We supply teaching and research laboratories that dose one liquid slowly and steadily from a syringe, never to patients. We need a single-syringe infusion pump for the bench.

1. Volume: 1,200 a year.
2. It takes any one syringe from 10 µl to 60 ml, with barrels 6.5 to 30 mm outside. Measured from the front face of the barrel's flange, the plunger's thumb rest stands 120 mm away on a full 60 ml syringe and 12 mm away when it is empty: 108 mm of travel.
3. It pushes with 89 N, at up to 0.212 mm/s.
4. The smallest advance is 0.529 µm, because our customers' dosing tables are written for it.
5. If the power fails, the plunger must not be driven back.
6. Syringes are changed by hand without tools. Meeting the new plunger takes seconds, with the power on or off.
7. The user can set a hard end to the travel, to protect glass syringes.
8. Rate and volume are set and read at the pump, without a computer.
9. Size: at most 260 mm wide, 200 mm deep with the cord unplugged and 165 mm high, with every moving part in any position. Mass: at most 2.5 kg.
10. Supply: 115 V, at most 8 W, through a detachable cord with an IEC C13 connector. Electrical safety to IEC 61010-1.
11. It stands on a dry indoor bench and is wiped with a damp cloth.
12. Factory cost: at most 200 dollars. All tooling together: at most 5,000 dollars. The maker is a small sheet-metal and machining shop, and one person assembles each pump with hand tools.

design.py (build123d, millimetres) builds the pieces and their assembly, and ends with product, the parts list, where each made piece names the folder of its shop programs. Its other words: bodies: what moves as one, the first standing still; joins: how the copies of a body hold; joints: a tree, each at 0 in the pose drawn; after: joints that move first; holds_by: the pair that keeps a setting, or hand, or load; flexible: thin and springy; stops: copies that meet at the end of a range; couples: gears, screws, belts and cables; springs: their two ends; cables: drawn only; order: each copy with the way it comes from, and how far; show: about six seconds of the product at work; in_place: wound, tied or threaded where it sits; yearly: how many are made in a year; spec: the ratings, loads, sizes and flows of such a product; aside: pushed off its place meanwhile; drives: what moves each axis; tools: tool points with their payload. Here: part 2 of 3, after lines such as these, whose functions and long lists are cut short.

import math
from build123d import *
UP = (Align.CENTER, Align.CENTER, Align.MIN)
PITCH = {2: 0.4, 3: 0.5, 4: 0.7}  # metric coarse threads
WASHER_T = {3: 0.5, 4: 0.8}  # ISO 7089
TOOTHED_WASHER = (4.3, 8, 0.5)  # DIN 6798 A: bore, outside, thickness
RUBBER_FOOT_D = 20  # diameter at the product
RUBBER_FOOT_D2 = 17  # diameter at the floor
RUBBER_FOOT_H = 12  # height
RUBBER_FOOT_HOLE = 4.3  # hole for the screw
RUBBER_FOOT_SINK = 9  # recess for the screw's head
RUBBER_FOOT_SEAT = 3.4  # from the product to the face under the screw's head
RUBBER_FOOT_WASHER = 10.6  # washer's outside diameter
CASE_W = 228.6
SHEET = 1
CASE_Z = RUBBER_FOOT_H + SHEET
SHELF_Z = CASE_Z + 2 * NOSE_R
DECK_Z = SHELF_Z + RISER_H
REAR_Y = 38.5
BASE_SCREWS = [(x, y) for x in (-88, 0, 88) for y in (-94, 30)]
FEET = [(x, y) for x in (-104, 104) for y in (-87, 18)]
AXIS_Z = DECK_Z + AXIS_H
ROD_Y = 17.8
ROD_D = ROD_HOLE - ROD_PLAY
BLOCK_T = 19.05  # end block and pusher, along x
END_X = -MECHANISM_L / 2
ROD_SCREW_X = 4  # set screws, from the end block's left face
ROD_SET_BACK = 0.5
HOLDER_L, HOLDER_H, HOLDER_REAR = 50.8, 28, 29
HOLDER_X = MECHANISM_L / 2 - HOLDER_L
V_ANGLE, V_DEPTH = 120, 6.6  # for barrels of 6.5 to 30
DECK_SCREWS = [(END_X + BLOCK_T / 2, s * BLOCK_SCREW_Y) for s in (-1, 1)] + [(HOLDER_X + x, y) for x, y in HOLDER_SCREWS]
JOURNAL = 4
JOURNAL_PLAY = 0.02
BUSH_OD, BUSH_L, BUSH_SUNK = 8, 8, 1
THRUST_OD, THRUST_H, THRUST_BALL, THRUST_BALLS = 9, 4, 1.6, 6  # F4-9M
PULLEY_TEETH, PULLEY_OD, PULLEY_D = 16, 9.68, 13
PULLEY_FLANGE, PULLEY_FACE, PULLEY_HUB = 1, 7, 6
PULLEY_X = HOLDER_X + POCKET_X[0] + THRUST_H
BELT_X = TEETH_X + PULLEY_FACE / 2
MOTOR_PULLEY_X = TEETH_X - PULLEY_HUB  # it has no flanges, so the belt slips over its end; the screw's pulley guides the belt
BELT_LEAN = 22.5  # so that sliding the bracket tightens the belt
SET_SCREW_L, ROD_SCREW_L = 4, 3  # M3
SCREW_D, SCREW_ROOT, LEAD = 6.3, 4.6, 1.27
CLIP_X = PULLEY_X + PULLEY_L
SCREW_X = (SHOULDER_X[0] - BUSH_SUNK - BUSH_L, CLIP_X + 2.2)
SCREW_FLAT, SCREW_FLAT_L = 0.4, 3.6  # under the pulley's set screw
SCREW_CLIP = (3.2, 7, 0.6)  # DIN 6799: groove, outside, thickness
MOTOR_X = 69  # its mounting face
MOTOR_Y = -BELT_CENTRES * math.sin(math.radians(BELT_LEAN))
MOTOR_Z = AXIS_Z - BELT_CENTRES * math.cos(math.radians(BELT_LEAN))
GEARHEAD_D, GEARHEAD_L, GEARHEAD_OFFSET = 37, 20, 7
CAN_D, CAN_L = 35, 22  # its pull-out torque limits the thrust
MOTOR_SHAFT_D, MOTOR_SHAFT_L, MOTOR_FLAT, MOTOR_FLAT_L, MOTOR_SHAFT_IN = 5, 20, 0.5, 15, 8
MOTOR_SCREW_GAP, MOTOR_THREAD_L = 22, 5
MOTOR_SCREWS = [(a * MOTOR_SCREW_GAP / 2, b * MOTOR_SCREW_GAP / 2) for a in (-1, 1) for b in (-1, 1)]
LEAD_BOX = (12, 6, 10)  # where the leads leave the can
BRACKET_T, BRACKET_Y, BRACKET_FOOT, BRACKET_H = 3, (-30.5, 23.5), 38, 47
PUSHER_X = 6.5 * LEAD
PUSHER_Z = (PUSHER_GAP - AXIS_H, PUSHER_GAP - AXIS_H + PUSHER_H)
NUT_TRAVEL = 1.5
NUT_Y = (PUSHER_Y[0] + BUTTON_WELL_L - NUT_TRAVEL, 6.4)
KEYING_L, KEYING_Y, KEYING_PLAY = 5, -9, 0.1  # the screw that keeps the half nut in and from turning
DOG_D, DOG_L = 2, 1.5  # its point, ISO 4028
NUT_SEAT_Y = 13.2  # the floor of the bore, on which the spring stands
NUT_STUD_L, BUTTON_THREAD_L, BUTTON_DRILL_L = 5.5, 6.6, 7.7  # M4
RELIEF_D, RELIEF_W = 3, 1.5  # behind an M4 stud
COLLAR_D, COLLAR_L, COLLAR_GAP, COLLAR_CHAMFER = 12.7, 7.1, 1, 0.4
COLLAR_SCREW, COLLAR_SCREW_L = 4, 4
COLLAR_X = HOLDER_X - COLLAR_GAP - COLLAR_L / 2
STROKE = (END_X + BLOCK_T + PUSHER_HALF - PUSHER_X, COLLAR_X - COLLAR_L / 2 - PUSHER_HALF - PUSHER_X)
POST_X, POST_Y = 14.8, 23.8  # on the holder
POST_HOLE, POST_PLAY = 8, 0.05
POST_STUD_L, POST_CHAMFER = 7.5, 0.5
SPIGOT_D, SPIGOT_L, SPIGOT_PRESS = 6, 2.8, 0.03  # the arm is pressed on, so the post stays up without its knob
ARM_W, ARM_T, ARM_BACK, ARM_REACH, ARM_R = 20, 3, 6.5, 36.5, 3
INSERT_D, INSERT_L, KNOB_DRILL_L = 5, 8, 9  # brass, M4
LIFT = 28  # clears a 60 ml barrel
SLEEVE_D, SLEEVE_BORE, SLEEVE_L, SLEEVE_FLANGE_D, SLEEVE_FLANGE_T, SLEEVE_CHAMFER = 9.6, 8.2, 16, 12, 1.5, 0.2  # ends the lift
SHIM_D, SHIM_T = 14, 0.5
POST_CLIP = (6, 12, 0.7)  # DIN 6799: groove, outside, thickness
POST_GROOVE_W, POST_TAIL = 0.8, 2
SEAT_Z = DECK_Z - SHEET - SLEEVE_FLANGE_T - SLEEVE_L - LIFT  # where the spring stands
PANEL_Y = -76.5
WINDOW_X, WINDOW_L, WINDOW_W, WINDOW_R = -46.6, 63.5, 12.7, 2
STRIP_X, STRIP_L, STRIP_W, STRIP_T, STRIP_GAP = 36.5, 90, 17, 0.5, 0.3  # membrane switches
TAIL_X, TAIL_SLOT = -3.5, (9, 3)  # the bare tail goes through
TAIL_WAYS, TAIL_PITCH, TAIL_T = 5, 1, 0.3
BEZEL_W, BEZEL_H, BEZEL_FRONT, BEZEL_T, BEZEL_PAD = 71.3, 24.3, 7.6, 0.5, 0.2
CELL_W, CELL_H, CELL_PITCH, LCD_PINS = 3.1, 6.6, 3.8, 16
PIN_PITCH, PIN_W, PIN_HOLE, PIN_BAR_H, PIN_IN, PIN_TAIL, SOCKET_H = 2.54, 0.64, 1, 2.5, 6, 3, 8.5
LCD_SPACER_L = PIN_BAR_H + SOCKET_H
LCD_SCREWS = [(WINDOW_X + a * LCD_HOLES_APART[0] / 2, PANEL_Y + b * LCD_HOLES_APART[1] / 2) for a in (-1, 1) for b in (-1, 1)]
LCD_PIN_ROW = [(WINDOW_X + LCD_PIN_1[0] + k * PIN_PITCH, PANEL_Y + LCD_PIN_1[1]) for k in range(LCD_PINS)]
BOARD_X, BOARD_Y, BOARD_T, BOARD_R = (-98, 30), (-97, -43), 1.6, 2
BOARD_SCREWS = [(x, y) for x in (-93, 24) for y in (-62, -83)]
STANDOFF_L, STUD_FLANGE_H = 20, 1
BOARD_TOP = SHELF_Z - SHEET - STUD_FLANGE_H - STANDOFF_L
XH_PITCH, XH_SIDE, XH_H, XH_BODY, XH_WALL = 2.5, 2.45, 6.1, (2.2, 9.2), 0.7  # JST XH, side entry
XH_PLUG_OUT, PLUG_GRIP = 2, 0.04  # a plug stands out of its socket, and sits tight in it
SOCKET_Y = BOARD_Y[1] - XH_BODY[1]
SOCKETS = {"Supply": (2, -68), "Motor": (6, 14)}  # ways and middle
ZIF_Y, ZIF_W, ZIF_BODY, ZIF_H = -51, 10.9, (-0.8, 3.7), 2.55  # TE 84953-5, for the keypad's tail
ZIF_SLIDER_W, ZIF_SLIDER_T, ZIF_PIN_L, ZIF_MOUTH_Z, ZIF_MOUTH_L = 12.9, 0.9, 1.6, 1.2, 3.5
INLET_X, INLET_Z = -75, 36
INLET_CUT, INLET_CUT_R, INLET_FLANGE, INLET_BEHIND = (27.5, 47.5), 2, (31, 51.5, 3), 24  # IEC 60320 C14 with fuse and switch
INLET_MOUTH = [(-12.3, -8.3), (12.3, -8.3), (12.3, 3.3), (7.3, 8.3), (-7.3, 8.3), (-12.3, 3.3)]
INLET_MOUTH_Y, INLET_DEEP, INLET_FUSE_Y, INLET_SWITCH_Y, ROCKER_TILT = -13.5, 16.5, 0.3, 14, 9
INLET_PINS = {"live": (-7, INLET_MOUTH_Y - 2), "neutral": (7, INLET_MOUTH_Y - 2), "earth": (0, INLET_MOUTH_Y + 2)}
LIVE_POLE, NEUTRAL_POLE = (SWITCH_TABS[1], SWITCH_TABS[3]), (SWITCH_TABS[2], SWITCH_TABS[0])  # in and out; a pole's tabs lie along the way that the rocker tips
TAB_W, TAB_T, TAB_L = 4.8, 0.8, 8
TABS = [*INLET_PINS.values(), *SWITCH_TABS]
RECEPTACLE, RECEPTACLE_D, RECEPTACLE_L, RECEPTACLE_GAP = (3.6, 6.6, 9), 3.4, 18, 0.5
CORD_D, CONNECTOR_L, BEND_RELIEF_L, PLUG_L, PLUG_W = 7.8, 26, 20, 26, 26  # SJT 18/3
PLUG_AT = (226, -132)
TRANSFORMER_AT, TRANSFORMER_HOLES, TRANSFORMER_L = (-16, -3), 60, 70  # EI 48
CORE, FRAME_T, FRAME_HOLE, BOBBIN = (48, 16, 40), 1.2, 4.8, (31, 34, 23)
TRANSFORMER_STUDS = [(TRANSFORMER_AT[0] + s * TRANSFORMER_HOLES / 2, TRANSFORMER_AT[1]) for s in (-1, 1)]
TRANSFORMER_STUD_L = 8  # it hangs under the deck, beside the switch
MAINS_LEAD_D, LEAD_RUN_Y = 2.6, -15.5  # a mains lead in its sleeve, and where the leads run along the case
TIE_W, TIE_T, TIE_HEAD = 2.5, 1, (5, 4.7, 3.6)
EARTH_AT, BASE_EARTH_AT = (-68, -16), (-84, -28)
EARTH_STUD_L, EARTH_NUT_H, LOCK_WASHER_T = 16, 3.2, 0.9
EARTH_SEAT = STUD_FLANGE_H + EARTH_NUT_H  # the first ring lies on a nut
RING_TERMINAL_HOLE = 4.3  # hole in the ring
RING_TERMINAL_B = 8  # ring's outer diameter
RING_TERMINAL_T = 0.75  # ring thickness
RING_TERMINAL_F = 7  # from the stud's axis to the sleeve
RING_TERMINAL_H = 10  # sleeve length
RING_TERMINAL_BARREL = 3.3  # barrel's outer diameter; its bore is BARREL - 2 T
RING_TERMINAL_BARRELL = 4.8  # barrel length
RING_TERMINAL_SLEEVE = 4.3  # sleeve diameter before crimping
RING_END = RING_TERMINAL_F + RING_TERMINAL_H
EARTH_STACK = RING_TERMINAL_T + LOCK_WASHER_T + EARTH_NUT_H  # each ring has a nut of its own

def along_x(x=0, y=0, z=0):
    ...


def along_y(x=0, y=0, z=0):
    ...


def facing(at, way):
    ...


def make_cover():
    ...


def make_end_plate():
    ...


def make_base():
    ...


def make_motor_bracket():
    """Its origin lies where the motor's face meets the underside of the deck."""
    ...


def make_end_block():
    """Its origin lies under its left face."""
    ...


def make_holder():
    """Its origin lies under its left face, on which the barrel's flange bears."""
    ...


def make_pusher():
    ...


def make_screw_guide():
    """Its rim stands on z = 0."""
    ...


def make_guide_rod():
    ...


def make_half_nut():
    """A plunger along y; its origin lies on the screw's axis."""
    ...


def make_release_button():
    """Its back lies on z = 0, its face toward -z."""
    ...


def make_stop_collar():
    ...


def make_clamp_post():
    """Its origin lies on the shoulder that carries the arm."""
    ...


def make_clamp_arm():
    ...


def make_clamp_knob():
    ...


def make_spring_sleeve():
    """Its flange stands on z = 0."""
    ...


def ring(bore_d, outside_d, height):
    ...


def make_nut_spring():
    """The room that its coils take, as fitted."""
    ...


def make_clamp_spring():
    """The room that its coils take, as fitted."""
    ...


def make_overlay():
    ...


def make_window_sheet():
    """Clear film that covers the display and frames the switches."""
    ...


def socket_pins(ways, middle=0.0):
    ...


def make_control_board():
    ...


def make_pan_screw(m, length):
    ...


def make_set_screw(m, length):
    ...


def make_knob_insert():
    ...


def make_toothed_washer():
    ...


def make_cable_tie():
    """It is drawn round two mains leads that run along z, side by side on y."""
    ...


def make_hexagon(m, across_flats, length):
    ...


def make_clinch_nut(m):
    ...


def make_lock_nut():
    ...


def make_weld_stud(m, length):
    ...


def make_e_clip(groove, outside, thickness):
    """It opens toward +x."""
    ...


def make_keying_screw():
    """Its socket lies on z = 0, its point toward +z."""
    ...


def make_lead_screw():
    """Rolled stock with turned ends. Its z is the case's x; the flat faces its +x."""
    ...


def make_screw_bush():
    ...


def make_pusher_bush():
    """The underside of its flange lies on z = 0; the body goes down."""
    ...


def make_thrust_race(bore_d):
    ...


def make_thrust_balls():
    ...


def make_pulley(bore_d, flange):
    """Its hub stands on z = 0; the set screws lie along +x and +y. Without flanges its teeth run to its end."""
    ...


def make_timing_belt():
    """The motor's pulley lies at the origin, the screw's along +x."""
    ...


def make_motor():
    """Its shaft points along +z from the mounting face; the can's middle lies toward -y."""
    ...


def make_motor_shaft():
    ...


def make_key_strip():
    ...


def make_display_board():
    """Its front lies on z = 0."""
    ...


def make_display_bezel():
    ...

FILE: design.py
def make_display_glass():
    with BuildPart() as glass:
        Box(BEZEL_W - 2 * BEZEL_T, BEZEL_H - 2 * BEZEL_T, BEZEL_FRONT - BEZEL_T - BEZEL_PAD, align=UP)
        with GridLocations(CELL_PITCH, 0, LCD_PINS, 1):
            Box(CELL_W, CELL_H, BEZEL_FRONT - BEZEL_T / 2, align=UP)
    return glass.part


def make_display_header():
    """Its bar stands on z = 0; the long pins point down."""
    with BuildPart() as header:
        Box(LCD_PINS * PIN_PITCH, PIN_PITCH, PIN_BAR_H, align=UP)
        with Locations((0, 0, -PIN_IN)):
            with GridLocations(PIN_PITCH, 0, LCD_PINS, 1):
                Box(PIN_W, PIN_W, PIN_IN + PIN_BAR_H + PIN_TAIL, align=UP)
    return header.part


def make_display_socket():
    with BuildPart() as socket:
        Box(LCD_PINS * PIN_PITCH, PIN_PITCH, SOCKET_H, align=UP)
        with Locations((0, 0, SOCKET_H - PIN_IN - 0.5)):
            with GridLocations(PIN_PITCH, 0, LCD_PINS, 1):
                Box(PIN_W, PIN_W, SOCKET_H, align=UP, mode=Mode.SUBTRACT)
        with Locations((0, 0, -PIN_TAIL)):
            with GridLocations(PIN_PITCH, 0, LCD_PINS, 1):
                Box(PIN_W, PIN_W, PIN_TAIL, align=UP)
    return socket.part


def plug_section(ways, grip=0.0):
    """A plug across its wires, with the two ribs that key it."""
    width = (ways - 1) * XH_PITCH + 2 * (XH_SIDE - XH_WALL) + grip
    with BuildSketch(mode=Mode.PRIVATE) as section:
        with Locations((0, XH_H / 2)):
            Rectangle(width, XH_H - 2 * XH_WALL)
        with Locations(*[(s * (ways - 1) * XH_PITCH / 2, XH_H - XH_WALL / 2) for s in (-1, 1)]):
            Rectangle(1, XH_WALL)
    return section.sketch


def make_socket(ways):
    """Its pins stand on y = 0, its mouth faces +y."""
    with BuildPart() as socket:
        with Locations((0, sum(XH_BODY) / 2)):
            Box((ways - 1) * XH_PITCH + 2 * XH_SIDE, XH_BODY[1] - XH_BODY[0], XH_H, align=UP)
        with BuildSketch(Plane.XZ.offset(-XH_BODY[1])):
            add(plug_section(ways))
        extrude(amount=XH_BODY[1] - XH_BODY[0] - 2 * XH_WALL, mode=Mode.SUBTRACT)
        with Locations(*[(x, 0, -PIN_TAIL) for x in socket_pins(ways)]):
            Box(PIN_W, PIN_W, PIN_TAIL + (XH_H + PIN_W) / 2, align=UP)
        with Locations(*[(x, XH_BODY[0] / 2, XH_H / 2) for x in socket_pins(ways)]):
            Box(PIN_W, XH_BODY[0], PIN_W)
    return socket.part


def make_plug(ways):
    with BuildPart() as plug:
        with BuildSketch(Plane.XZ.offset(-XH_BODY[1] - XH_PLUG_OUT)):
            add(plug_section(ways, PLUG_GRIP))
        extrude(amount=XH_BODY[1] + XH_PLUG_OUT - XH_BODY[0] - 2 * XH_WALL)
    return plug.part


def tail_tracks():
    return [(k - (TAIL_WAYS - 1) / 2) * TAIL_PITCH for k in range(TAIL_WAYS)]


def make_tail_socket():
    """Its mouth faces +y; the slider is shut."""
    with BuildPart() as socket:
        with Locations((0, sum(ZIF_BODY) / 2)):
            Box(ZIF_W, ZIF_BODY[1] - ZIF_BODY[0], ZIF_H, align=UP)
        with Locations((0, ZIF_BODY[1] + ZIF_SLIDER_T / 2)):
            Box(ZIF_SLIDER_W, ZIF_SLIDER_T, ZIF_H, align=UP)
        with Locations(*[(x, ZIF_BODY[0] - ZIF_PIN_L / 2) for x in tail_tracks()]):
            Box(TAIL_T, ZIF_PIN_L, TAIL_T, align=UP)
        with Locations((0, ZIF_BODY[1] + ZIF_SLIDER_T, ZIF_MOUTH_Z)):
            Box((TAIL_WAYS + 1) * TAIL_PITCH, 2 * ZIF_MOUTH_L, TAIL_T, mode=Mode.SUBTRACT)
    return socket.part


def make_transformer():
    """An EI core in a channel frame, with a shrouded bobbin."""
    with BuildPart() as transformer:
        with BuildSketch():
            RectangleRounded(TRANSFORMER_L, CORE[1], 3)
            with GridLocations(TRANSFORMER_HOLES, 0, 2, 1):
                Circle(FRAME_HOLE / 2, mode=Mode.SUBTRACT)
        extrude(amount=FRAME_T)
        Box(CORE[0] + 2 * FRAME_T, CORE[1], CORE[2] + 2 * FRAME_T, align=UP)
        with BuildSketch(Plane.XY.offset(FRAME_T + CORE[2] / 2)):
            RectangleRounded(*BOBBIN[:2], 5)
        extrude(amount=BOBBIN[2] / 2, both=True)
    return transformer.part


def make_mains_inlet():
    """The back of its flange lies on z = 0; the cord comes from +z."""
    floor = INLET_FLANGE[2] - INLET_DEEP
    with BuildPart() as inlet:
        with BuildSketch():
            RectangleRounded(*INLET_FLANGE[:2], INLET_CUT_R)
        extrude(amount=INLET_FLANGE[2])
        with BuildSketch():
            RectangleRounded(INLET_CUT[0] - 0.4, INLET_CUT[1] - 0.4, INLET_CUT_R + 0.3)
        extrude(amount=-INLET_BEHIND)
        with BuildSketch(Plane.XY.offset(floor)):
            with Locations((0, INLET_MOUTH_Y)):
                Polygon(*INLET_MOUTH, align=None)
        extrude(amount=INLET_DEEP, mode=Mode.SUBTRACT)
        with Locations(*[(*at, floor) for at in INLET_PINS.values()]):
            Box(2, 4, 15, align=UP)
        with Locations(*[(*at, -INLET_BEHIND) for at in TABS]):
            Box(TAB_T, TAB_W, 2 * TAB_L)
        with Locations((0, INLET_SWITCH_Y, INLET_FLANGE[2])):
            Box(19.2, 13, 18, mode=Mode.SUBTRACT)  # the rocker's well
        for side in (-1, 1):  # snaps
            with BuildSketch(Plane.XZ):
                Polygon(*[(side * (INLET_CUT[0] / 2 + x), -SHEET - z) for x, z in ((-0.5, 0.1), (0.7, 0.1), (-0.5, 7))], align=None)
            extrude(amount=4, both=True)
        with BuildSketch(Plane.XY.offset(INLET_FLANGE[2])):  # the fuse drawer
            with Locations((0, INLET_FUSE_Y)):
                Rectangle(24, 8)
                Rectangle(23, 7, mode=Mode.SUBTRACT)
        extrude(amount=-1.5, mode=Mode.SUBTRACT)
    return inlet.part


def make_mains_rocker():
    with BuildPart() as rocker:
        with BuildSketch(Plane.XZ):
            Polygon((-8.8, 3.2), (-8.2, -3), (8.2, -3), (8.8, 3.2), (0, 1.8), align=None)
        extrude(amount=6.3, both=True)
    return rocker.part


def make_receptacle():
    """It covers a tab of the inlet; its mouth lies on z = 0."""
    with BuildPart() as receptacle:
        Box(*RECEPTACLE, align=UP)
        fillet(receptacle.edges().filter_by(Axis.Z), 0.8)
        Cylinder(RECEPTACLE_D / 2, RECEPTACLE_L, align=UP)
        Box(TAB_T - PLUG_GRIP, TAB_W, TAB_L, align=UP, mode=Mode.SUBTRACT)
    return receptacle.part


def bend_relief():
    """The ribbed tail of a moulded plug, from z = 0 along +z."""
    with BuildPart(mode=Mode.PRIVATE) as relief:
        Cylinder(CORD_D / 2 + 0.7, BEND_RELIEF_L, align=UP)
        for k in range(5):
            with Locations((0, 0, (k + 0.4) * BEND_RELIEF_L / 5)):
                Cylinder(CORD_D / 2 + 2.4 - 0.3 * k, 0.12 * BEND_RELIEF_L, align=UP)
    return relief.part


def make_cord_connector():
    """IEC 60320 C13; its shoulder lies on z = 0."""
    with BuildPart() as connector:
        with BuildSketch():
            Polygon(*INLET_MOUTH, align=None)
            offset(amount=-0.3)
            with Locations(*[(x, y - INLET_MOUTH_Y) for x, y in INLET_PINS.values()]):
                Rectangle(2 - PLUG_GRIP, 4, mode=Mode.SUBTRACT)
        extrude(amount=0.5 - INLET_DEEP)
        with BuildSketch():
            RectangleRounded(28, 19, 4)
        with BuildSketch(Plane.XY.offset(CONNECTOR_L)):
            RectangleRounded(17, 15, 6)
        loft()
        with Locations((0, 0, CONNECTOR_L)):
            add(bend_relief())
    return connector.part


def make_mains_plug():
    """NEMA 5-15P; its face lies on z = 0."""
    with BuildPart() as plug:
        with BuildSketch():
            RectangleRounded(PLUG_W, PLUG_W, 8)
        with BuildSketch(Plane.XY.offset(PLUG_L)):
            RectangleRounded(15, 15, 6)
        loft()
        with Locations((0, 0, PLUG_L)):
            add(bend_relief())
    return plug.part


def make_mains_plug_blades():
    with BuildPart() as blades:
        with Locations((-6.35, 5.2, -17.5), (6.35, 5.2, -17.5)):
            Box(1.52, 6.35, 17.5, align=UP)
        with Locations((0, -6.7, -20.6)):
            Cylinder(2.38, 20.6, align=UP)
    return blades.part


def make_ring_terminal_terminal():
    with BuildPart() as terminal:
        with BuildSketch():
            Circle(RING_TERMINAL_B / 2)
            with Locations((RING_TERMINAL_F / 2 - 0.1, 0)):
                Rectangle(RING_TERMINAL_F - 0.2, 0.85 * RING_TERMINAL_BARREL)  # the neck, which runs into the barrel
            Circle(RING_TERMINAL_HOLE / 2, mode=Mode.SUBTRACT)
        extrude(amount=RING_TERMINAL_T)
        with BuildSketch(Plane.YZ.offset(RING_TERMINAL_F - 0.8)):
            with Locations((0, RING_TERMINAL_BARREL / 2)):
                Circle(RING_TERMINAL_BARREL / 2)
                Circle(RING_TERMINAL_BARREL / 2 - RING_TERMINAL_T, mode=Mode.SUBTRACT)
        extrude(amount=RING_TERMINAL_BARRELL)
    return terminal.part


def make_ring_terminal_sleeve():
    with BuildPart() as sleeve:
        with BuildSketch(Plane.YZ.offset(RING_TERMINAL_F)):
            with Locations((0, RING_TERMINAL_BARREL / 2)):
                Circle(RING_TERMINAL_SLEEVE / 2)
                Circle(RING_TERMINAL_BARREL / 2 + 0.03, mode=Mode.SUBTRACT)
        extrude(amount=RING_TERMINAL_H)
        fillet(sleeve.edges().filter_by(GeomType.CIRCLE).group_by(Axis.X)[-1].sort_by(SortBy.RADIUS)[-1], 0.2)
    return sleeve.part


def make_rubber_foot_foot():
    with BuildPart() as foot:
        with Locations((0, 0, -RUBBER_FOOT_H / 2)):
            Cone(RUBBER_FOOT_D2 / 2, RUBBER_FOOT_D / 2, RUBBER_FOOT_H)
        fillet(foot.edges().group_by(Axis.Z)[0], 0.08 * RUBBER_FOOT_H + 0.3)
        with Locations((0, 0, -RUBBER_FOOT_H / 2)):
            Cylinder(RUBBER_FOOT_HOLE / 2, RUBBER_FOOT_H, mode=Mode.SUBTRACT)
        with Locations((0, 0, -(RUBBER_FOOT_H + RUBBER_FOOT_SEAT) / 2)):
            Cylinder(RUBBER_FOOT_SINK / 2, RUBBER_FOOT_H - RUBBER_FOOT_SEAT, mode=Mode.SUBTRACT)
        with Locations((0, 0, 0.5 - RUBBER_FOOT_SEAT)):
            Cylinder(RUBBER_FOOT_WASHER / 2, 1, mode=Mode.SUBTRACT)  # the washer, moulded in
    return foot.part


def make_rubber_foot_washer():
    with BuildPart() as washer:
        with Locations((0, 0, 0.5 - RUBBER_FOOT_SEAT)):
            Cylinder(RUBBER_FOOT_WASHER / 2, 1)
            Cylinder(RUBBER_FOOT_HOLE / 2, 1, mode=Mode.SUBTRACT)
    return washer.part


# Places
DOWN = (180, 0, 0)
POST_AT = (HOLDER_X + POST_X, POST_Y)
HOLDER_TOP = DECK_Z + HOLDER_H
UNDER_DECK = DECK_Z - SHEET
UNDER_SHELF = SHELF_Z - SHEET
LCD_Z = BOARD_TOP + LCD_SPACER_L + BOARD_T
PIN_ROW_AT = ((LCD_PIN_ROW[0][0] + LCD_PIN_ROW[-1][0]) / 2, LCD_PIN_ROW[0][1])
MOTOR_TURN = 180 / PULLEY_TEETH  # half a tooth, to mesh with the belt
WINDING_Z = UNDER_DECK - FRAME_T - CORE[2] / 2
TIE_AT = (-40, LEAD_RUN_Y, 44)


def on_shaft(x, y=0, z=AXIS_Z, turn=0):
    """A place whose z is the case's x and whose x points down."""
    return Location((x, y, z), (0, 90, turn))


def set_screw_at(place, radius, z=0, turn=0, length=SET_SCREW_L):
    """A set screw across that place, turned so far from its x, with its tip at that radius."""
    return place * Rotation(0, 0, turn) * Location((radius + length, 0, z), (0, 90, 0))


INLET = along_y(INLET_X, REAR_Y, INLET_Z).location
COLLAR = on_shaft(COLLAR_X, ROD_Y, turn=90)
SCREW_PULLEY = on_shaft(PULLEY_X)
MOTOR_PULLEY = on_shaft(MOTOR_PULLEY_X, MOTOR_Y, MOTOR_Z, MOTOR_TURN)
PLUG = Location((*PLUG_AT, PLUG_W / 2), (-90, 0, 0))

if __name__ == "__main__":
    end_plate, rod, pusher_bush, screw_bush, screw_guide = make_end_plate(), make_guide_rod(), make_pusher_bush(), make_screw_bush(), make_screw_guide()
    m2_screw, m3_screw, m4_screw, foot_screw = make_pan_screw(2, 4), make_pan_screw(3, 6), make_pan_screw(4, 10), make_pan_screw(4, 8)
    set_screw, rod_screw, receptacle = make_set_screw(3, SET_SCREW_L), make_set_screw(3, ROD_SCREW_L), make_receptacle()
    m3_clinch, m4_clinch, board_stud, earth_stud = make_clinch_nut(3), make_clinch_nut(4), make_weld_stud(3, 6), make_weld_stud(4, EARTH_STUD_L)
    standoff, spacer, earth_nut = make_hexagon(3, 5.5, STANDOFF_L), make_hexagon(2, 4, LCD_SPACER_L), make_hexagon(4, 7, EARTH_NUT_H)
    washer, m3_washer, lock_washer = ring(4.3, 9, WASHER_T[4]), ring(3.2, 7, WASHER_T[3]), ring(4.1, 7.6, LOCK_WASHER_T)
    transformer_stud, lock_nut, toothed_washer = make_weld_stud(3, TRANSFORMER_STUD_L), make_lock_nut(), make_toothed_washer()
    terminal, terminal_sleeve = make_ring_terminal_terminal(), make_ring_terminal_sleeve()
    foot, foot_washer = make_rubber_foot_foot(), make_rubber_foot_washer()
    earth, base_earth = Location((*EARTH_AT, UNDER_DECK), DOWN), Location((*BASE_EARTH_AT, CASE_Z))
    terminals = [stud * Location((0, 0, EARTH_SEAT + k * EARTH_STACK), (0, 0, turn)) for stud, k, turn in ((earth, 0, 180), (earth, 1, -90), (base_earth, 0, 180))]
    display = Location((WINDOW_X, PANEL_Y, LCD_Z))
    sockets = {name: Location((x, SOCKET_Y, BOARD_TOP)) for name, (_, x) in SOCKETS.items()}
    assembly = Compound(children=[
        Location((0, 0, 0)) * make_cover(),  # Cover-1
        *[Location((x, 0, 0)) * end_plate for x in (-CASE_W / 2, CASE_W / 2 - SHEET)],  # End plate
        *[Location((*at, CASE_Z + SHEET)) * m3_clinch for at in BASE_SCREWS],  # Clinch nut M3
        *[Location((*at, UNDER_SHELF), DOWN) * board_stud for at in BOARD_SCREWS],  # Board stud
        *[Location((*at, UNDER_DECK), DOWN) * transformer_stud for at in TRANSFORMER_STUDS],  # Transformer stud
        *[place * earth_stud for place in (earth, base_earth)],  # Earth stud
        Location((0, 0, RUBBER_FOOT_H)) * make_base(),  # Base-1
        *[Location((*at, CASE_Z)) * m4_clinch for at in FEET],  # Clinch nut M4
        *[Location((*at, RUBBER_FOOT_H), DOWN) * m3_screw for at in BASE_SCREWS],  # Base screw
        *[Location((*at, RUBBER_FOOT_H)) * foot for at in FEET],  # Foot
        *[Location((*at, RUBBER_FOOT_H)) * foot_washer for at in FEET],  # Foot washer
        *[Location((*at, RUBBER_FOOT_H - RUBBER_FOOT_SEAT), DOWN) * foot_screw for at in FEET],  # Foot screw, thread lock
        Location((END_X, 0, DECK_Z)) * make_end_block(),  # End block-1
        Location((HOLDER_X, 0, DECK_Z)) * make_holder(),  # Syringe holder-1
        *[Location((*at, UNDER_DECK), DOWN) * toothed_washer for at in DECK_SCREWS[:-2]],  # Bonding washer
        *[Location((*at, UNDER_DECK - TOOTHED_WASHER[2]), DOWN) * m4_screw for at in DECK_SCREWS[:-2]],  # Block screw
        *[Location((*at, UNDER_DECK - BRACKET_T - WASHER_T[4]), DOWN) * m4_screw for at in DECK_SCREWS[-2:]],  # Block screw
        *[Location((*at, UNDER_DECK - BRACKET_T), DOWN) * washer for at in DECK_SCREWS[-2:]],  # Bracket washer
        *[on_shaft(END_X + ROD_SET_BACK, s * ROD_Y) * rod for s in (-1, 1)],  # Guide rod
        *[set_screw_at(on_shaft(END_X + ROD_SCREW_X, s * ROD_Y, turn=s * 90), ROD_D / 2, length=ROD_SCREW_L) * rod_screw for s in (-1, 1)],  # Rod set screw
        *[on_shaft(x) * screw_bush for x in (END_X + BLOCK_T - BUSH_SUNK - BUSH_L, HOLDER_X + BUSH_SUNK)],  # Screw bush
        on_shaft(0) * make_lead_screw(),  # Lead screw-1
        on_shaft(PULLEY_X - THRUST_H) * make_thrust_race(JOURNAL + 0.2),  # Thrust bearing housing washer-1
        on_shaft(PULLEY_X - THRUST_H) * make_thrust_balls(),  # Thrust bearing balls-1
        SCREW_PULLEY * Rotation(DOWN) * make_thrust_race(JOURNAL),  # Thrust bearing shaft washer-1
        SCREW_PULLEY * make_pulley(JOURNAL, PULLEY_FLANGE),  # Screw pulley-1
        *[set_screw_at(SCREW_PULLEY, radius, PULLEY_HUB / 2, turn) * set_screw for radius, turn in ((JOURNAL / 2 - SCREW_FLAT, 0), ((JOURNAL - JOURNAL_PLAY) / 2, 90))],  # Pulley set screw, thread lock
        on_shaft(CLIP_X, turn=180) * make_e_clip(*SCREW_CLIP),  # Screw clip-1
        on_shaft(BELT_X, MOTOR_Y, MOTOR_Z, 180 - BELT_LEAN) * make_timing_belt(),  # Timing belt-1
        Location((MOTOR_X, 0, UNDER_DECK)) * make_motor_bracket(),  # Motor bracket-1
        along_x(MOTOR_X, MOTOR_Y, MOTOR_Z).location * make_motor(),  # Geared stepper motor-1
        on_shaft(MOTOR_X, MOTOR_Y, MOTOR_Z, MOTOR_TURN) * make_motor_shaft(),  # Gearhead output shaft-1
        *[on_shaft(MOTOR_X + BRACKET_T, MOTOR_Y + a, MOTOR_Z - GEARHEAD_OFFSET + b) * m3_screw for a, b in MOTOR_SCREWS],  # Motor screw, thread lock
        MOTOR_PULLEY * make_pulley(MOTOR_SHAFT_D, 0),  # Motor pulley-1
        *[set_screw_at(MOTOR_PULLEY, radius, PULLEY_HUB / 2, turn) * set_screw for radius, turn in ((MOTOR_SHAFT_D / 2 - MOTOR_FLAT, 0), (MOTOR_SHAFT_D / 2, 90))],  # Pulley set screw, thread lock
        Location((PUSHER_X, 0, AXIS_Z)) * make_pusher(),  # Pusher-1
        *[facing((PUSHER_X + side * BLOCK_T / 2, s * ROD_Y, AXIS_Z), (side, 0, 0)).location * pusher_bush for side in (-1, 1) for s in (-1, 1)],  # Pusher bush
        *[facing((PUSHER_X + side * BLOCK_T / 2, 0, AXIS_Z), (-side, 0, 0)).location * screw_guide for side in (-1, 1)],  # Screw guide
        Location((PUSHER_X, 0, AXIS_Z)) * make_half_nut(),  # Half nut-1
        along_y(PUSHER_X, NUT_Y[0], AXIS_Z).location * make_release_button(),  # Release button-1
        along_y(PUSHER_X, NUT_Y[1], AXIS_Z).location * make_nut_spring(),  # Nut spring-1
        Location((PUSHER_X, KEYING_Y, AXIS_Z + PUSHER_Z[0])) * make_keying_screw(),  # Keying screw, thread lock-1
        COLLAR * make_stop_collar(),  # Stop collar-1
        set_screw_at(COLLAR, ROD_D / 2, length=COLLAR_SCREW_L) * make_set_screw(COLLAR_SCREW, COLLAR_SCREW_L),  # Collar set screw-1
        Location((*POST_AT, HOLDER_TOP)) * make_clamp_post(),  # Clamp post-1
        Location((*POST_AT, HOLDER_TOP)) * make_clamp_arm(),  # Clamp arm-1
        Location((*POST_AT, HOLDER_TOP + ARM_T)) * make_clamp_knob(),  # Clamp knob-1
        Location((*POST_AT, HOLDER_TOP + ARM_T), DOWN) * make_knob_insert(),  # Knob insert-1
        Location((*POST_AT, UNDER_DECK), DOWN) * make_spring_sleeve(),  # Spring sleeve-1
        Location((*POST_AT, SEAT_Z)) * make_clamp_spring(),  # Clamp spring-1
        Location((*POST_AT, SEAT_Z - SHIM_T)) * ring(POST_HOLE + 0.06, SHIM_D, SHIM_T),  # Spring shim-1
        Location((*POST_AT, SEAT_Z - SHIM_T - POST_GROOVE_W)) * Pos(0, 0, POST_GROOVE_W - POST_CLIP[2]) * make_e_clip(*POST_CLIP),  # Post clip-1
        Location((0, PANEL_Y, SHELF_Z)) * make_window_sheet(),  # Window sheet-1
        Location((0, PANEL_Y, SHELF_Z)) * make_key_strip(),  # Membrane key switches-1
        Location((0, PANEL_Y, SHELF_Z + STRIP_T)) * make_overlay(),  # Keypad overlay-1
        *[Location((*at, BOARD_TOP)) * standoff for at in BOARD_SCREWS],  # Board standoff
        Location((0, 0, BOARD_TOP - BOARD_T)) * make_control_board(),  # Control board-1
        *[Location((*at, BOARD_TOP - BOARD_T), DOWN) * m3_screw for at in BOARD_SCREWS],  # Board screw
        *[Location((*at, BOARD_TOP)) * spacer for at in LCD_SCREWS],  # Display spacer
        *[Location((*at, BOARD_TOP - BOARD_T), DOWN) * m2_screw for at in LCD_SCREWS],  # Display screw
        *[Location((*at, LCD_Z)) * m2_screw for at in LCD_SCREWS],  # Display screw
        display * make_display_board(),  # Display board-1
        display * make_display_bezel(),  # Display bezel-1
        display * make_display_glass(),  # Display glass-1
        Location((*PIN_ROW_AT, BOARD_TOP + SOCKET_H)) * make_display_header(),  # Display header-1
        Location((*PIN_ROW_AT, BOARD_TOP)) * make_display_socket(),  # Display socket-1
        sockets["Supply"] * make_socket(SOCKETS["Supply"][0]),  # Supply socket-1
        sockets["Supply"] * make_plug(SOCKETS["Supply"][0]),  # Supply plug-1
        Location((TAIL_X, ZIF_Y, BOARD_TOP)) * make_tail_socket(),  # Keypad socket-1
        sockets["Motor"] * make_socket(SOCKETS["Motor"][0]),  # Motor socket-1
        sockets["Motor"] * make_plug(SOCKETS["Motor"][0]),  # Motor plug-1
        Location((*TRANSFORMER_AT, UNDER_DECK), DOWN) * make_transformer(),  # Transformer-1
        *[Location((*at, UNDER_DECK - FRAME_T), DOWN) * m3_washer for at in TRANSFORMER_STUDS],  # Transformer washer
        *[Location((*at, UNDER_DECK - FRAME_T - WASHER_T[3]), DOWN) * lock_nut for at in TRANSFORMER_STUDS],  # Transformer nut
        along_x(*TIE_AT).location * make_cable_tie(),  # Cable tie-1
        INLET * make_mains_inlet(),  # Mains inlet-1
        INLET * Location((0, INLET_SWITCH_Y, INLET_FLANGE[2] - 1), (0, ROCKER_TILT, 0)) * make_mains_rocker(),  # Mains switch rocker-1
        *[INLET * Location((*at, -INLET_BEHIND - RECEPTACLE_GAP), DOWN) * receptacle for at in TABS],  # Tab receptacle
        INLET * Pos(0, INLET_MOUTH_Y, INLET_FLANGE[2]) * make_cord_connector(),  # Cord connector-1
        PLUG * make_mains_plug(),  # Mains plug-1
        PLUG * make_mains_plug_blades(),  # Mains plug blades-1
        *[place * terminal for place in terminals],  # Earth terminal
        *[place * terminal_sleeve for place in terminals],  # Earth terminal sleeve
        *[place * Pos(0, 0, RING_TERMINAL_T) * lock_washer for place in terminals],  # Earth lock washer
        *[place * Pos(0, 0, RING_TERMINAL_T + LOCK_WASHER_T) * earth_nut for place in terminals],  # Earth nut
        *[place * Pos(0, 0, STUD_FLANGE_H) * earth_nut for place in (earth, base_earth)],  # Earth nut
    ])


def copies(name, first, last=None):
    return [f"{name}-{k}" for k in range(1 if last is None else first, (first if last is None else last) + 1)]


def thread(male, d, start, end):
    return {"male": male, "d": d, "pitch": PITCH[d], "from": list(start), "to": list(end)}

def earthing(k, way, travel):
    """The steps that fasten one earth lead."""
    return [{"put": [f"Earth {part}-{k}" for part in parts], "from": way, "travel": travel} for parts in (("terminal", "terminal sleeve"), ("lock washer",), ("nut",))]


def wire(d, finish, *points):
    """A cable through points, each with the way it runs there."""
    return {"d": d, "finish": finish, "through": [["frame", list(at), list(way)] for at, way in points]}


def tab(at):
    return (INLET_X + at[1], REAR_Y - INLET_BEHIND - RECEPTACLE_GAP - RECEPTACLE_L, INLET_Z + at[0])


def plug_end(name, across=0.0):
    return (SOCKETS[name][1] + across, SOCKET_Y + XH_BODY[1] + XH_PLUG_OUT, BOARD_TOP + XH_H / 2)


def winding(side, y, z):
    """Where a lead leaves the transformer's bobbin: mains on its left, 10 V on its right."""
    return (TRANSFORMER_AT[0] + side * BOBBIN[0] / 2, y, z)


def ring_end(at, way, z):
    return (at[0] + way[0] * RING_END, at[1] + way[1] * RING_END, z)


LEFT, RIGHT, FRONT, REAR, BELOW, ABOVE = (-1, 0, 0), (1, 0, 0), (0, -1, 0), (0, 1, 0), (0, 0, -1), (0, 0, 1)
BEIGE, BLACK = "#d9d1ba paint", "#1c1d1f anodised aluminium"
MOTOR = "geared can-stack stepper motor 35 mm, unipolar, 7.5 deg, 12 V 0.16 A a phase, spur gearbox 25:1, 0.2 N m at the output"
THRUST = "thrust ball bearing F4-9M, 4 x 9 x 4"
DISPLAY = "character LCD module 1601, 16 x 1, 80 x 36, 5 V 0.03 A, backlit"
MAINS = "IEC appliance inlet with switch and fuse (T 100 mA, 5 x 20), C14, 10 A 250 V, snap-in, 1 mm"
CORD = "mains cord set, NEMA 5-15P plug to IEC C13, 1.8 m SJT 18/3, 10 A 125 V"
FOOT = "rubber foot 20 x 12, screw hole M4, 9 kg"
TERMINAL = "crimp ring terminal M4, red, 0.5-1.5 mm2"
RING_Z = EARTH_SEAT + RING_TERMINAL_BARREL / 2
PULLEY_SCREWS = copies("Pulley set screw, thread lock", 4)  # of each pair the first bears on a flat
COVER_STUDS = [*copies("Board stud", 4), *copies("Transformer stud", 2), "Earth stud-1"]
PUSH_AT = [PUSHER_X + BLOCK_T / 2, 0, HOLDER_TOP - V_DEPTH + 17]  # the axis of a 60 ml syringe

product = {
    "name": "Single-syringe infusion pump",
    "yearly": 1200,
    "pieces": {
        "Cover": {"folder": "cover", "material": "steel DC01", "finish": BEIGE},
        "End plate": {"folder": "end_plate", "material": "steel DC01", "finish": BEIGE},
        "Base": {"folder": "base", "material": "steel DC01", "finish": BEIGE},
        "Motor bracket": {"folder": "motor_bracket", "material": "steel DC01", "finish": "zinc steel"},
        "End block": {"folder": "end_block", "material": "aluminium 6061-T6", "finish": BLACK},
        "Syringe holder": {"folder": "syringe_holder", "material": "aluminium 6061-T6", "finish": BLACK},
        "Pusher": {"folder": "pusher", "material": "aluminium 6061-T6", "finish": BLACK},
        "Screw guide": {"folder": "screw_guide", "material": "phosphor bronze", "finish": "bronze"},
        "Guide rod": {"folder": "guide_rod", "material": "stainless steel 303", "finish": "stainless steel"},
        "Half nut": {"folder": "half_nut", "material": "phosphor bronze", "finish": "bronze", "threads": [thread(True, 4, (0, NUT_Y[0] - RELIEF_W, 0), (0, NUT_Y[0] - NUT_STUD_L, 0))]},
        "Release button": {"folder": "release_button", "material": "brass C360", "finish": "brass", "threads": [thread(False, 4, (0, 0, 0), (0, 0, -BUTTON_THREAD_L))]},
        "Nut spring": {"folder": "nut_spring", "material": "spring steel", "finish": "steel"},
        "Stop collar": {"folder": "stop_collar", "material": "stainless steel 303", "finish": "stainless steel"},
        "Clamp post": {"folder": "clamp_post", "material": "stainless steel 303", "finish": "stainless steel", "threads": [thread(True, 4, (0, 0, SPIGOT_L + RELIEF_W), (0, 0, SPIGOT_L + POST_STUD_L))]},
        "Clamp arm": {"folder": "clamp_arm", "material": "aluminium 6061-T6", "finish": BLACK},
        "Clamp knob": {"folder": "clamp_knob", "material": "acetal (POM)", "finish": "black plastic"},
        "Spring sleeve": {"folder": "spring_sleeve", "material": "brass C360", "finish": "brass"},
        "Clamp spring": {"folder": "clamp_spring", "material": "spring steel", "finish": "steel"},
        "Keypad overlay": {"folder": "keypad_overlay", "material": "PET", "finish": "#1e1f22 plastic", "flexible": True},
        "Window sheet": {"folder": "window_sheet", "material": "PC", "finish": "clear"},
        "Control board": {"folder": "control_board", "material": "FR4", "finish": "green"},
        "Geared stepper motor": {"bought": MOTOR, "material": "zinc steel", "finish": "zinc steel", "grams": 165, "threads": [thread(False, 3, (a, b - GEARHEAD_OFFSET, 0), (a, b - GEARHEAD_OFFSET, -MOTOR_THREAD_L)) for a, b in MOTOR_SCREWS]},
        "Gearhead output shaft": {"bought": MOTOR, "material": "steel", "finish": "steel", "grams": 4},
        **{name: {"bought": f"timing pulley GT2, 16 teeth, 6 mm belt, bore {d}, {kind}", "material": "aluminium 6061", "finish": "aluminium", "grams": grams, "threads": [thread(False, 3, *((a * across / 2, b * across / 2, PULLEY_HUB / 2) for across in (d, PULLEY_D))) for a, b in ((1, 0), (0, 1))]} for name, d, kind, grams in (("Screw pulley", JOURNAL, "two flanges", 3.4), ("Motor pulley", MOTOR_SHAFT_D, "no flanges", 2.7))},
        "Lead screw": {"bought": "lead screw 1/4-20 buttress, flanks 3 and 30 deg as DIN 513, precision rolled, lead within 0.1 in 300, with machined ends", "material": "stainless steel 303", "finish": "stainless steel", "grams": 32},
        "Pusher bush": {"bought": "flanged plain bush 6 x 7 x 4.5, flange 11, plastic", "material": "filled pa6 with solid lubricant", "finish": "dark grey plastic", "grams": 0.11},
        "Timing belt": {"bought": "timing belt GT2, round-tooth 2 mm pitch, 6 wide, endless, 110 long, 55 teeth", "material": "rubber", "finish": "black rubber", "grams": 0.8, "flexible": True},
        "Screw bush": {"bought": "sintered bronze bush 4 x 8 x 8", "material": "sintered bronze SINT-A50, oil-soaked", "finish": "bronze", "grams": 2},
        **{f"Thrust bearing {part}": {"bought": THRUST, "material": "bearing steel 100Cr6", "finish": "steel", "grams": grams} for part, grams in (("housing washer", 0.5), ("balls", 0.2), ("shaft washer", 0.5))},
        "Screw clip": {"bought": "DIN6799 3.2"},
        "Post clip": {"bought": "DIN6799 6"},
        "Spring shim": {"bought": "shim ring 8 x 14 x 0.5, steel, DIN 988", "material": "steel strip, cold rolled", "finish": "steel", "grams": 0.4},
        "Keying screw, thread lock": {"bought": "set screw with dog point M3 x 5, ISO 4028", "material": "steel 45H", "finish": "blackened steel", "grams": 0.2, "threads": [thread(True, 3, (0, 0, 0), (0, 0, KEYING_L - DOG_L))]},
        "Rod set screw": {"bought": f"ISO4026 M3x{ROD_SCREW_L}"},
        "Pulley set screw, thread lock": {"bought": f"ISO4026 M3x{SET_SCREW_L}"},
        "Collar set screw": {"bought": f"ISO4026 M{COLLAR_SCREW}x{COLLAR_SCREW_L}"},
        "Knob insert": {"bought": f"INSERT M4x{INSERT_L}"},
        "Bonding washer": {"bought": "serrated lock washer M4, outside teeth, DIN 6798 A, 4.3 x 8 x 0.5", "material": "spring steel", "finish": "zinc steel", "grams": 0.13},
        "Block screw": {"bought": "ISO7045 M4x10"},
        "Foot screw, thread lock": {"bought": "ISO7045 M4x8"},
        **{name: {"bought": "ISO7045 M3x6"} for name in ("Base screw", "Motor screw, thread lock", "Board screw")},
        "Transformer washer": {"bought": "ISO7089 M3"},
        "Transformer nut": {"bought": "ISO10511 M3"},
        "Display screw": {"bought": "ISO7045 M2x4"},
        "Bracket washer": {"bought": "ISO7089 M4"},
        "Clinch nut M3": {"bought": "CLINCH M3"},
        "Clinch nut M4": {"bought": "CLINCH M4"},
        **{name: {"bought": f"weld stud M{m} x {length}, ISO 13918 PT, steel 4.8, copper plated", "material": "mild steel S235", "finish": "copper", "grams": grams, "threads": [thread(True, m, (0, 0, STUD_FLANGE_H), (0, 0, length))]} for name, m, length, grams in (("Board stud", 3, 6, 0.35), ("Transformer stud", 3, TRANSFORMER_STUD_L, 0.45), ("Earth stud", 4, EARTH_STUD_L, 1.6))},
        **{name: {"bought": f"hexagon standoff M{m} x {length:g}, female-female, brass", "material": "brass", "finish": "brass", "grams": grams, "threads": [thread(False, m, (0, 0, z), (0, 0, length / 2)) for z in (0, length)]} for name, m, length, grams in (("Board standoff", 3, STANDOFF_L, 3.5), ("Display spacer", 2, LCD_SPACER_L, 1.1))},
        "Foot": {"bought": FOOT, "material": "rubber", "finish": "black rubber", "grams": 3.4},
        "Foot washer": {"bought": FOOT, "material": "zinc steel", "finish": "zinc steel", "grams": 0.6},
        "Membrane key switches": {"bought": "membrane switch strip 1 x 4 with snap domes, self-adhesive, with a bare flat tail of 5 ways at 1.0 mm for a ZIF socket, 24 V 30 mA", "material": "PET", "finish": "grey plastic", "grams": 1.5},
        "Display board": {"bought": DISPLAY, "material": "glass-filled epoxy board", "finish": "green", "grams": 9.7},
        "Display bezel": {"bought": DISPLAY, "material": "mild steel", "finish": "black paint", "grams": 8.5},
        "Display glass": {"bought": DISPLAY, "material": "glass and acrylic light guide", "finish": "#6f8f5a plastic", "grams": 15.2},
        "Display header": {"bought": "pin header 1x16, 2.54 mm pitch, straight", "material": "brass pins in PBT", "finish": "black plastic", "grams": 0.9},
        "Display socket": {"bought": "pin header, female 1x16, 2.54 mm pitch, 8.5 mm high", "material": "bronze contacts in PBT", "finish": "black plastic", "grams": 0.7},
        **{f"{name} socket": {"bought": f"JST XH header S{ways}B-XH-A, side entry, 3 A", "material": "brass pins in PA66", "finish": "white plastic", "grams": 0.15 * ways} for name, (ways, _) in SOCKETS.items()},
        **{f"{name} plug": {"bought": f"JST XH plug XHP-{ways} with crimp contacts, keyed, 3 A", "material": "PA66", "finish": "white plastic", "grams": 0.1 * ways} for name, (ways, _) in SOCKETS.items()},
        "Keypad socket": {"bought": "ZIF socket for flat cable, 5 ways at 1.0 mm, side entry, top contact, TE 84953-5, 1 A", "material": "bronze contacts in LCP", "finish": "white plastic", "grams": 0.25},
        "Transformer": {"bought": "safety isolating transformer EI 48, 115 V to 10 V, 8 VA, with thermal fuse and double-insulated flying leads", "material": "electrical steel and copper", "finish": "zinc steel", "grams": 240},
        "Cable tie": {"bought": "cable tie 2.5 x 100, nylon, 80 N", "material": "pa66", "finish": "natural white nylon", "grams": 0.3, "flexible": True},
        "Mains inlet": {"bought": MAINS, "material": "PA6 V0", "finish": "black plastic", "grams": 27},
        "Mains switch rocker": {"bought": MAINS, "material": "PC V0", "finish": "black plastic", "grams": 1.5},
        "Tab receptacle": {"bought": "crimp push-on terminal 4.8 x 0.8, female, fully insulated, 0.5-1.5 mm2, 10 A", "material": "tinned brass in PA66", "finish": "red plastic", "grams": 0.7},
        "Cord connector": {"bought": "IEC C13 connector, moulded on the mains cord, 10 A", "material": "PVC", "finish": "black plastic", "grams": 25},
        "Mains plug": {"bought": CORD, "material": "PVC", "finish": "black plastic", "grams": 20},
        "Mains plug blades": {"bought": CORD, "material": "brass", "finish": "brass", "grams": 7},
        "Earth terminal": {"bought": TERMINAL, "material": "copper, tinned", "finish": "tin", "grams": 0.6},
        "Earth terminal sleeve": {"bought": TERMINAL, "material": "PVC", "finish": "red plastic", "grams": 0.1},
        "Earth lock washer": {"bought": "spring lock washer M4, DIN 127 B, 4.1 x 7.6 x 0.9", "material": "spring steel", "finish": "zinc steel", "grams": 0.2},
        "Earth nut": {"bought": "ISO4032 M4"},
    },
    "bodies": {
        "frame": ["Cover-1"],
        "pusher": ["Pusher-1", *copies("Pusher bush", 4), *copies("Screw guide", 2), "Keying screw, thread lock-1", "Nut spring-1"],
        "half nut": ["Half nut-1", "Release button-1"],
        "lead screw": ["Lead screw-1", "Screw pulley-1", *PULLEY_SCREWS[:2], "Screw clip-1", "Thrust bearing shaft washer-1"],
        "motor shaft": ["Gearhead output shaft-1", "Motor pulley-1", *PULLEY_SCREWS[2:]],
        "clamp": ["Clamp post-1", "Clamp arm-1", "Clamp knob-1", "Knob insert-1", "Spring shim-1", "Post clip-1"],
        "collar": ["Stop collar-1", "Collar set screw-1"],
        "rocker": ["Mains switch rocker-1"],
    },
    "joins": [
        *[[plate, "Cover-1", "weld"] for plate in copies("End plate", 2)],  # TIG from outside, dressed flush
        *[[stud, "Cover-1", "weld"] for stud in COVER_STUDS],  # capacitor discharge
        ["Earth stud-2", "Base-1", "weld"],
        *[[nut, "Cover-1", "press"] for nut in copies("Clinch nut M3", 6)],
        *[[nut, "Base-1", "press"] for nut in copies("Clinch nut M4", 4)],
        ["Screw bush-1", "End block-1", "press"],
        ["Screw bush-2", "Syringe holder-1", "press"],
        *[[part, "Pusher-1", "press"] for part in (*copies("Pusher bush", 4), *copies("Screw guide", 2))],
        ["Clamp arm-1", "Clamp post-1", "press"],
        ["Knob insert-1", "Clamp knob-1", "press"],
        ["Knob insert-1", "Clamp post-1", "glue"],  # screwed on with medium thread lock
        ["Keying screw, thread lock-1", "Pusher-1", "glue"],  # set flush, with medium thread lock: a key still turns it out
        ["Screw clip-1", "Lead screw-1", "snap"],
        ["Post clip-1", "Clamp post-1", "snap"],
        ["Window sheet-1", "Cover-1", "glue"],  # acrylic transfer adhesive
        ["Membrane key switches-1", "Cover-1", "glue"],
        ["Keypad overlay-1", "Window sheet-1", "glue"],
        ["Display header-1", "Display board-1", "solder"],
        *[[f"{name} socket-1", "Control board-1", "solder"] for name in ("Display", "Keypad", *SOCKETS)],
        *[[f"{name} plug-1", f"{name} socket-1", "press"] for name in SOCKETS],  # friction locks, plugged by hand
        ["Mains inlet-1", "Cover-1", "snap"],
        *[[part, "Mains inlet-1", "press"] for part in ("Cord connector-1", *copies("Tab receptacle", len(TABS)))],  # spring contacts, pushed on and pulled off by hand
    ],
    "joints": [
        {"name": "pusher", "type": "slide", "on": "frame", "moves": "pusher", "at": [PUSHER_X, 0, AXIS_Z], "axis": RIGHT, "range": STROKE},
        {"name": "lead screw", "type": "hinge", "on": "frame", "moves": "lead screw", "at": [0, 0, AXIS_Z], "axis": RIGHT},
        {"name": "motor shaft", "type": "hinge", "on": "frame", "moves": "motor shaft", "at": [MOTOR_X, MOTOR_Y, MOTOR_Z], "axis": RIGHT},
        {"name": "nut release", "type": "slide", "on": "pusher", "moves": "half nut", "at": [PUSHER_X, KEYING_Y, AXIS_Z], "axis": REAR, "range": [0, NUT_TRAVEL]},
        {"name": "clamp", "type": "turn-slide", "on": "frame", "moves": "clamp", "at": [*POST_AT, HOLDER_TOP], "axis": ABOVE, "range": [0, LIFT]},
        {"name": "collar", "type": "slide", "on": "frame", "moves": "collar", "at": [COLLAR_X, ROD_Y, AXIS_Z], "axis": RIGHT, "range": [STROKE[0] - STROKE[1], COLLAR_GAP], "after": {"pusher": STROKE[0]}, "holds_by": ["Collar set screw-1", "Guide rod-2"]},
        {"name": "mains switch", "type": "hinge", "on": "frame", "moves": "rocker", "at": [INLET_X + INLET_SWITCH_Y, REAR_Y + INLET_FLANGE[2] - 1, INLET_Z], "axis": LEFT, "range": [0, 2 * ROCKER_TILT], "holds_by": ["Mains switch rocker-1", "Mains inlet-1"]},
    ],
    "stops": [
        {"joint": "pusher", "at": STROKE[0], "between": ["Pusher bush-1", "End block-1"]},
        {"joint": "pusher", "at": STROKE[1], "between": ["Pusher bush-4", "Stop collar-1"]},
        {"joint": "nut release", "at": 0, "between": ["Half nut-1", "Lead screw-1"]},
        {"joint": "nut release", "at": NUT_TRAVEL, "between": ["Release button-1", "Pusher-1"]},
        {"joint": "clamp.slide", "at": 0, "between": ["Clamp arm-1", "Syringe holder-1"]},
        {"joint": "clamp.slide", "at": LIFT, "between": ["Spring shim-1", "Spring sleeve-1"]},
        {"joint": "collar", "at": STROKE[0] - STROKE[1], "between": ["Stop collar-1", "Pusher bush-4"]},
        {"joint": "collar", "at": COLLAR_GAP, "between": ["Stop collar-1", "Syringe holder-1"]},
    ],
    "couples": [
        {"follows": "lead screw", "drive": "pusher", "ratio": -360 / LEAD, "between": ["Lead screw-1", "Half nut-1"]},  # the screw drives the pusher; with the button in, it slides free
        {"follows": "motor shaft", "drive": "lead screw", "between": ["Motor pulley-1", "Screw pulley-1"], "belt": "Timing belt-1"},
    ],
    # With the bushes' friction (0.1 to 0.2), 89 N on a 60 ml syringe asks 120 to 152 N of the half nut and 0.09 to 0.14 of the motor's 0.2 N m. The thread locks itself.
    # The load flank pushes the nut open with 0.045 of its thrust: 7 N at the rating, against the spring's 15 N and as much friction in the bore.
    # On the collar, an empty syringe or a blocked line the stepper stalls, at 240 to 335 N on the nut (140 to 250 N on that syringe), and the nut stays in mesh: 15 N against 48.
    # The pulley's two set screws (500 N) and the clip behind them (220 N or more) hold that thrust; the collar's set screw holds 450 N and gets 275.
    "drives": [{"joint": "pusher", "by": ["Geared stepper motor-1", "Gearhead output shaft-1"], "rated": 89, "peak": 140, "speed": 0.212, "brake": False}],
    "tools": [{"on": "Pusher-1", "at": PUSH_AT, "payload_kg": 0.1}],
    "springs": [
        {"copy": "Nut spring-1", "from": ["half nut", [PUSHER_X, NUT_Y[1], AXIS_Z]], "to": ["pusher", [PUSHER_X, NUT_SEAT_Y, AXIS_Z]]},
        {"copy": "Clamp spring-1", "from": ["clamp", [*POST_AT, SEAT_Z]], "to": ["frame", [*POST_AT, UNDER_DECK - SLEEVE_FLANGE_T]]},
    ],
    # Mains, 115 V 0.08 A: cord, inlet, fuse T 100 mA in the live pin, two-pole switch with live and neutral on a pole each, transformer; each lead short, and in a sleeve.
    # Earth: inlet, cover stud, base stud; blocks, rods and motor through the block screws, on serrated washers and bare lands.
    # 10 V AC 0.8 A: transformer to J1, fuse F1, bridge D1 to D4.
    # +12 V 0.4 A: reservoir C1, C2; motor, two windings of 0.16 A at a time, switched through J2 by Q1 to Q4 (60 V 2 A), clamped by D6 to D9.
    # +5 V 0.05 A: regulator U2; controller U1, display through J4, keys through J3 to inputs with pull-ups.
    # There is no brake, encoder or limit switch. The run/stop key and the mains switch stop the motor.
    # Only the earth lead goes to the base; it is long enough to lay the base beside the case.
    "cables": [
        wire(CORD_D, "black rubber", ((INLET_X + INLET_MOUTH_Y, REAR_Y + INLET_FLANGE[2] + CONNECTOR_L + BEND_RELIEF_L, INLET_Z), REAR), ((-77, 113, 47), (1, 0.5, 0.45)), ((-24, 116, 63), (1, 0, 0.17)), ((54, 110, 67.5), (1, -0.15, -0.05)), ((146, 60, 33), (0.6, -0.65, -0.48)), ((182, 11, 5), (0.4, -0.9, -0.1)), ((208, -50, 6), (0.5, -0.85, 0.1)), ((PLUG_AT[0], PLUG_AT[1] + PLUG_L + BEND_RELIEF_L, PLUG_W / 2), FRONT)),
        *[wire(MAINS_LEAD_D, colour, (tab(pin), FRONT), (((tab(pin)[0] + tab(to)[0]) / 2, LEAD_RUN_Y, (tab(pin)[2] + tab(to)[2]) / 2), RIGHT), (tab(to), REAR)) for colour, pin, to in (("black plastic", INLET_PINS["live"], LIVE_POLE[0]), ("white plastic", INLET_PINS["neutral"], NEUTRAL_POLE[0]))],
        *[wire(MAINS_LEAD_D, colour, (tab(start), FRONT), ((TIE_AT[0] - TIE_W, LEAD_RUN_Y, z), RIGHT), (winding(-1, LEAD_RUN_Y, z), RIGHT)) for colour, start, z in (("black plastic", LIVE_POLE[1], TIE_AT[2] + MAINS_LEAD_D / 2), ("white plastic", NEUTRAL_POLE[1], TIE_AT[2] - MAINS_LEAD_D / 2))],
        wire(2, "green plastic", (tab(INLET_PINS["earth"]), FRONT), ((-94, -12, 37), (-1, -0.3, 0.3)), ((-102, -15, 54), ABOVE), (ring_end(EARTH_AT, LEFT, UNDER_DECK - RING_Z), RIGHT)),
        wire(2, "green plastic", (ring_end(EARTH_AT, REAR, UNDER_DECK - RING_Z - EARTH_STACK), REAR), ((-84, 20, 62), LEFT), ((-106, 20, 46), BELOW), ((-108, -2, 30), FRONT), ((-109, -20, 22), (0, -1, -0.4)), (ring_end(BASE_EARTH_AT, LEFT, CASE_Z + RING_Z), RIGHT)),
        *[wire(1.4, "yellow plastic", (winding(1, LEAD_RUN_Y, WINDING_Z + 3 * s), RIGHT), ((7, -21, 48 + 2 * s), (0, -1, -0.5)), ((-14, -28, 43 + s), LEFT), ((-50, -29 + s, 27 + s), (-1, 0, -0.2)), (plug_end("Supply", -s * XH_PITCH / 2), FRONT)) for s in (-1, 1)],
        *[wire(1.1, f"{colour} plastic", ((MOTOR_X - GEARHEAD_L - CAN_L / 2 - LEAD_BOX[2] / 2, MOTOR_Y + 0.7 * x, MOTOR_Z - GEARHEAD_OFFSET - CAN_D / 2 - 1), LEFT), ((24, MOTOR_Y + 0.7 * x, 25), LEFT), ((17, MOTOR_Y + 0.7 * x, 33), ABOVE), ((17 - 0.6 * x, -24, 47), FRONT), ((SOCKETS["Motor"][1] - x, -33, 34), BELOW), (plug_end("Motor", -x), FRONT)) for colour, x in zip(("red", "green", "yellow", "orange", "brown", "black"), socket_pins(6))],
        *[wire(TAIL_T, "grey plastic", ((TAIL_X + x, PANEL_Y, SHELF_Z), BELOW), ((TAIL_X + x, PANEL_Y + 5, 39.5), REAR), ((TAIL_X + x, -42, 38), REAR), ((TAIL_X + x, -35, 30.5), BELOW), ((TAIL_X + x, -42, BOARD_TOP + ZIF_MOUTH_Z), FRONT), ((TAIL_X + x, ZIF_Y + ZIF_BODY[1], BOARD_TOP + ZIF_MOUTH_Z), FRONT)) for x in tail_tracks()],  # the five tracks of one flat tail
    ],
    "order": [
        {"put": ["Cover-1"]},
        {"put": copies("Clinch nut M3", 1, 5)[::2], "path": [[0, 0, 3], [0, 15, 0], [0, 0, -20]]},
        {"put": copies("Clinch nut M3", 2, 6)[::2], "path": [[0, 0, 3], [0, -15, 0], [0, 0, -20]]},
        {"put": ["End plate-1"], "from": LEFT, "travel": 10},
        {"put": ["End plate-2"], "from": RIGHT, "travel": 10},
        {"put": COVER_STUDS, "from": BELOW, "travel": 70},  # the case is coated after this, with threads, earth stud, the lands under the deck and the inlet's rim masked
        {"group": "pusher", "steps": [
            {"put": ["Pusher-1"]},
            {"put": [*copies("Pusher bush", 2), "Screw guide-1"], "from": LEFT, "travel": 10},
            {"put": [*copies("Pusher bush", 3, 4), "Screw guide-2"], "from": RIGHT, "travel": 10},
            {"put": ["Nut spring-1"], "from": FRONT, "travel": 45},
            {"put": ["Half nut-1"], "from": FRONT, "travel": 40},
            {"put": ["Keying screw, thread lock-1"], "from": BELOW, "travel": 10},
            {"put": ["Release button-1"], "from": FRONT, "travel": 10},
            {"put": ["Lead screw-1"], "from": RIGHT, "travel": 125, "aside": {"Half nut-1": [0, NUT_TRAVEL, 0], "Release button-1": [0, NUT_TRAVEL, 0]}},  # oiled; the grip on the pusher holds the button in
        ]},
        {"group": "end block", "steps": [
            {"put": ["End block-1"]},
            {"put": ["Screw bush-1"], "from": RIGHT, "travel": 15},
        ]},
        {"group": "pulley", "steps": [
            {"put": ["Screw pulley-1"]},
            {"put": PULLEY_SCREWS[1:2], "from": REAR, "travel": 10},  # started here; tightened from below, a quarter turn after the first
            {"put": ["Timing belt-1"], "in_place": "wound"},  # endless: it is looped over the flange
        ]},
        {"group": "mechanism", "steps": [
            {"put": ["Syringe holder-1"]},
            {"put": ["Screw bush-2"], "from": LEFT, "travel": 15},
            {"put": copies("Guide rod", 2), "from": LEFT, "travel": 15},
            {"put": ["Stop collar-1"], "from": LEFT, "travel": 170},
            {"put": ["Collar set screw-1"], "from": REAR, "travel": 10},
            {"put": ["@pusher"], "from": LEFT, "travel": 205},
            {"put": ["@end block"], "from": LEFT, "travel": 25},
            {"put": ["Rod set screw-1"], "from": FRONT, "travel": 10},
            {"put": ["Rod set screw-2"], "from": REAR, "travel": 10},
            {"put": [f"Thrust bearing {part}-1" for part in ("housing washer", "balls", "shaft washer")], "path": [[SCREW_X[1] - PULLEY_X + THRUST_H + 1, 0, 0], [0, 0, -25]]},
            {"put": ["@pulley"], "path": [[SCREW_X[1] - PULLEY_X + 0.3, 0, 0], [0, 0, -25]]},
            {"put": ["Screw clip-1"], "from": BELOW, "travel": 20},
            {"put": PULLEY_SCREWS[:1], "from": BELOW, "travel": 15},
        ]},
        {"put": ["@mechanism"], "path": [[0, 0.6 * -MOTOR_Y * 2, 0.6 * (AXIS_Z - MOTOR_Z) * 2]]},
        {"put": copies("Bonding washer", 4), "from": BELOW, "travel": 70},
        {"put": copies("Block screw", 4), "from": BELOW, "travel": 70},
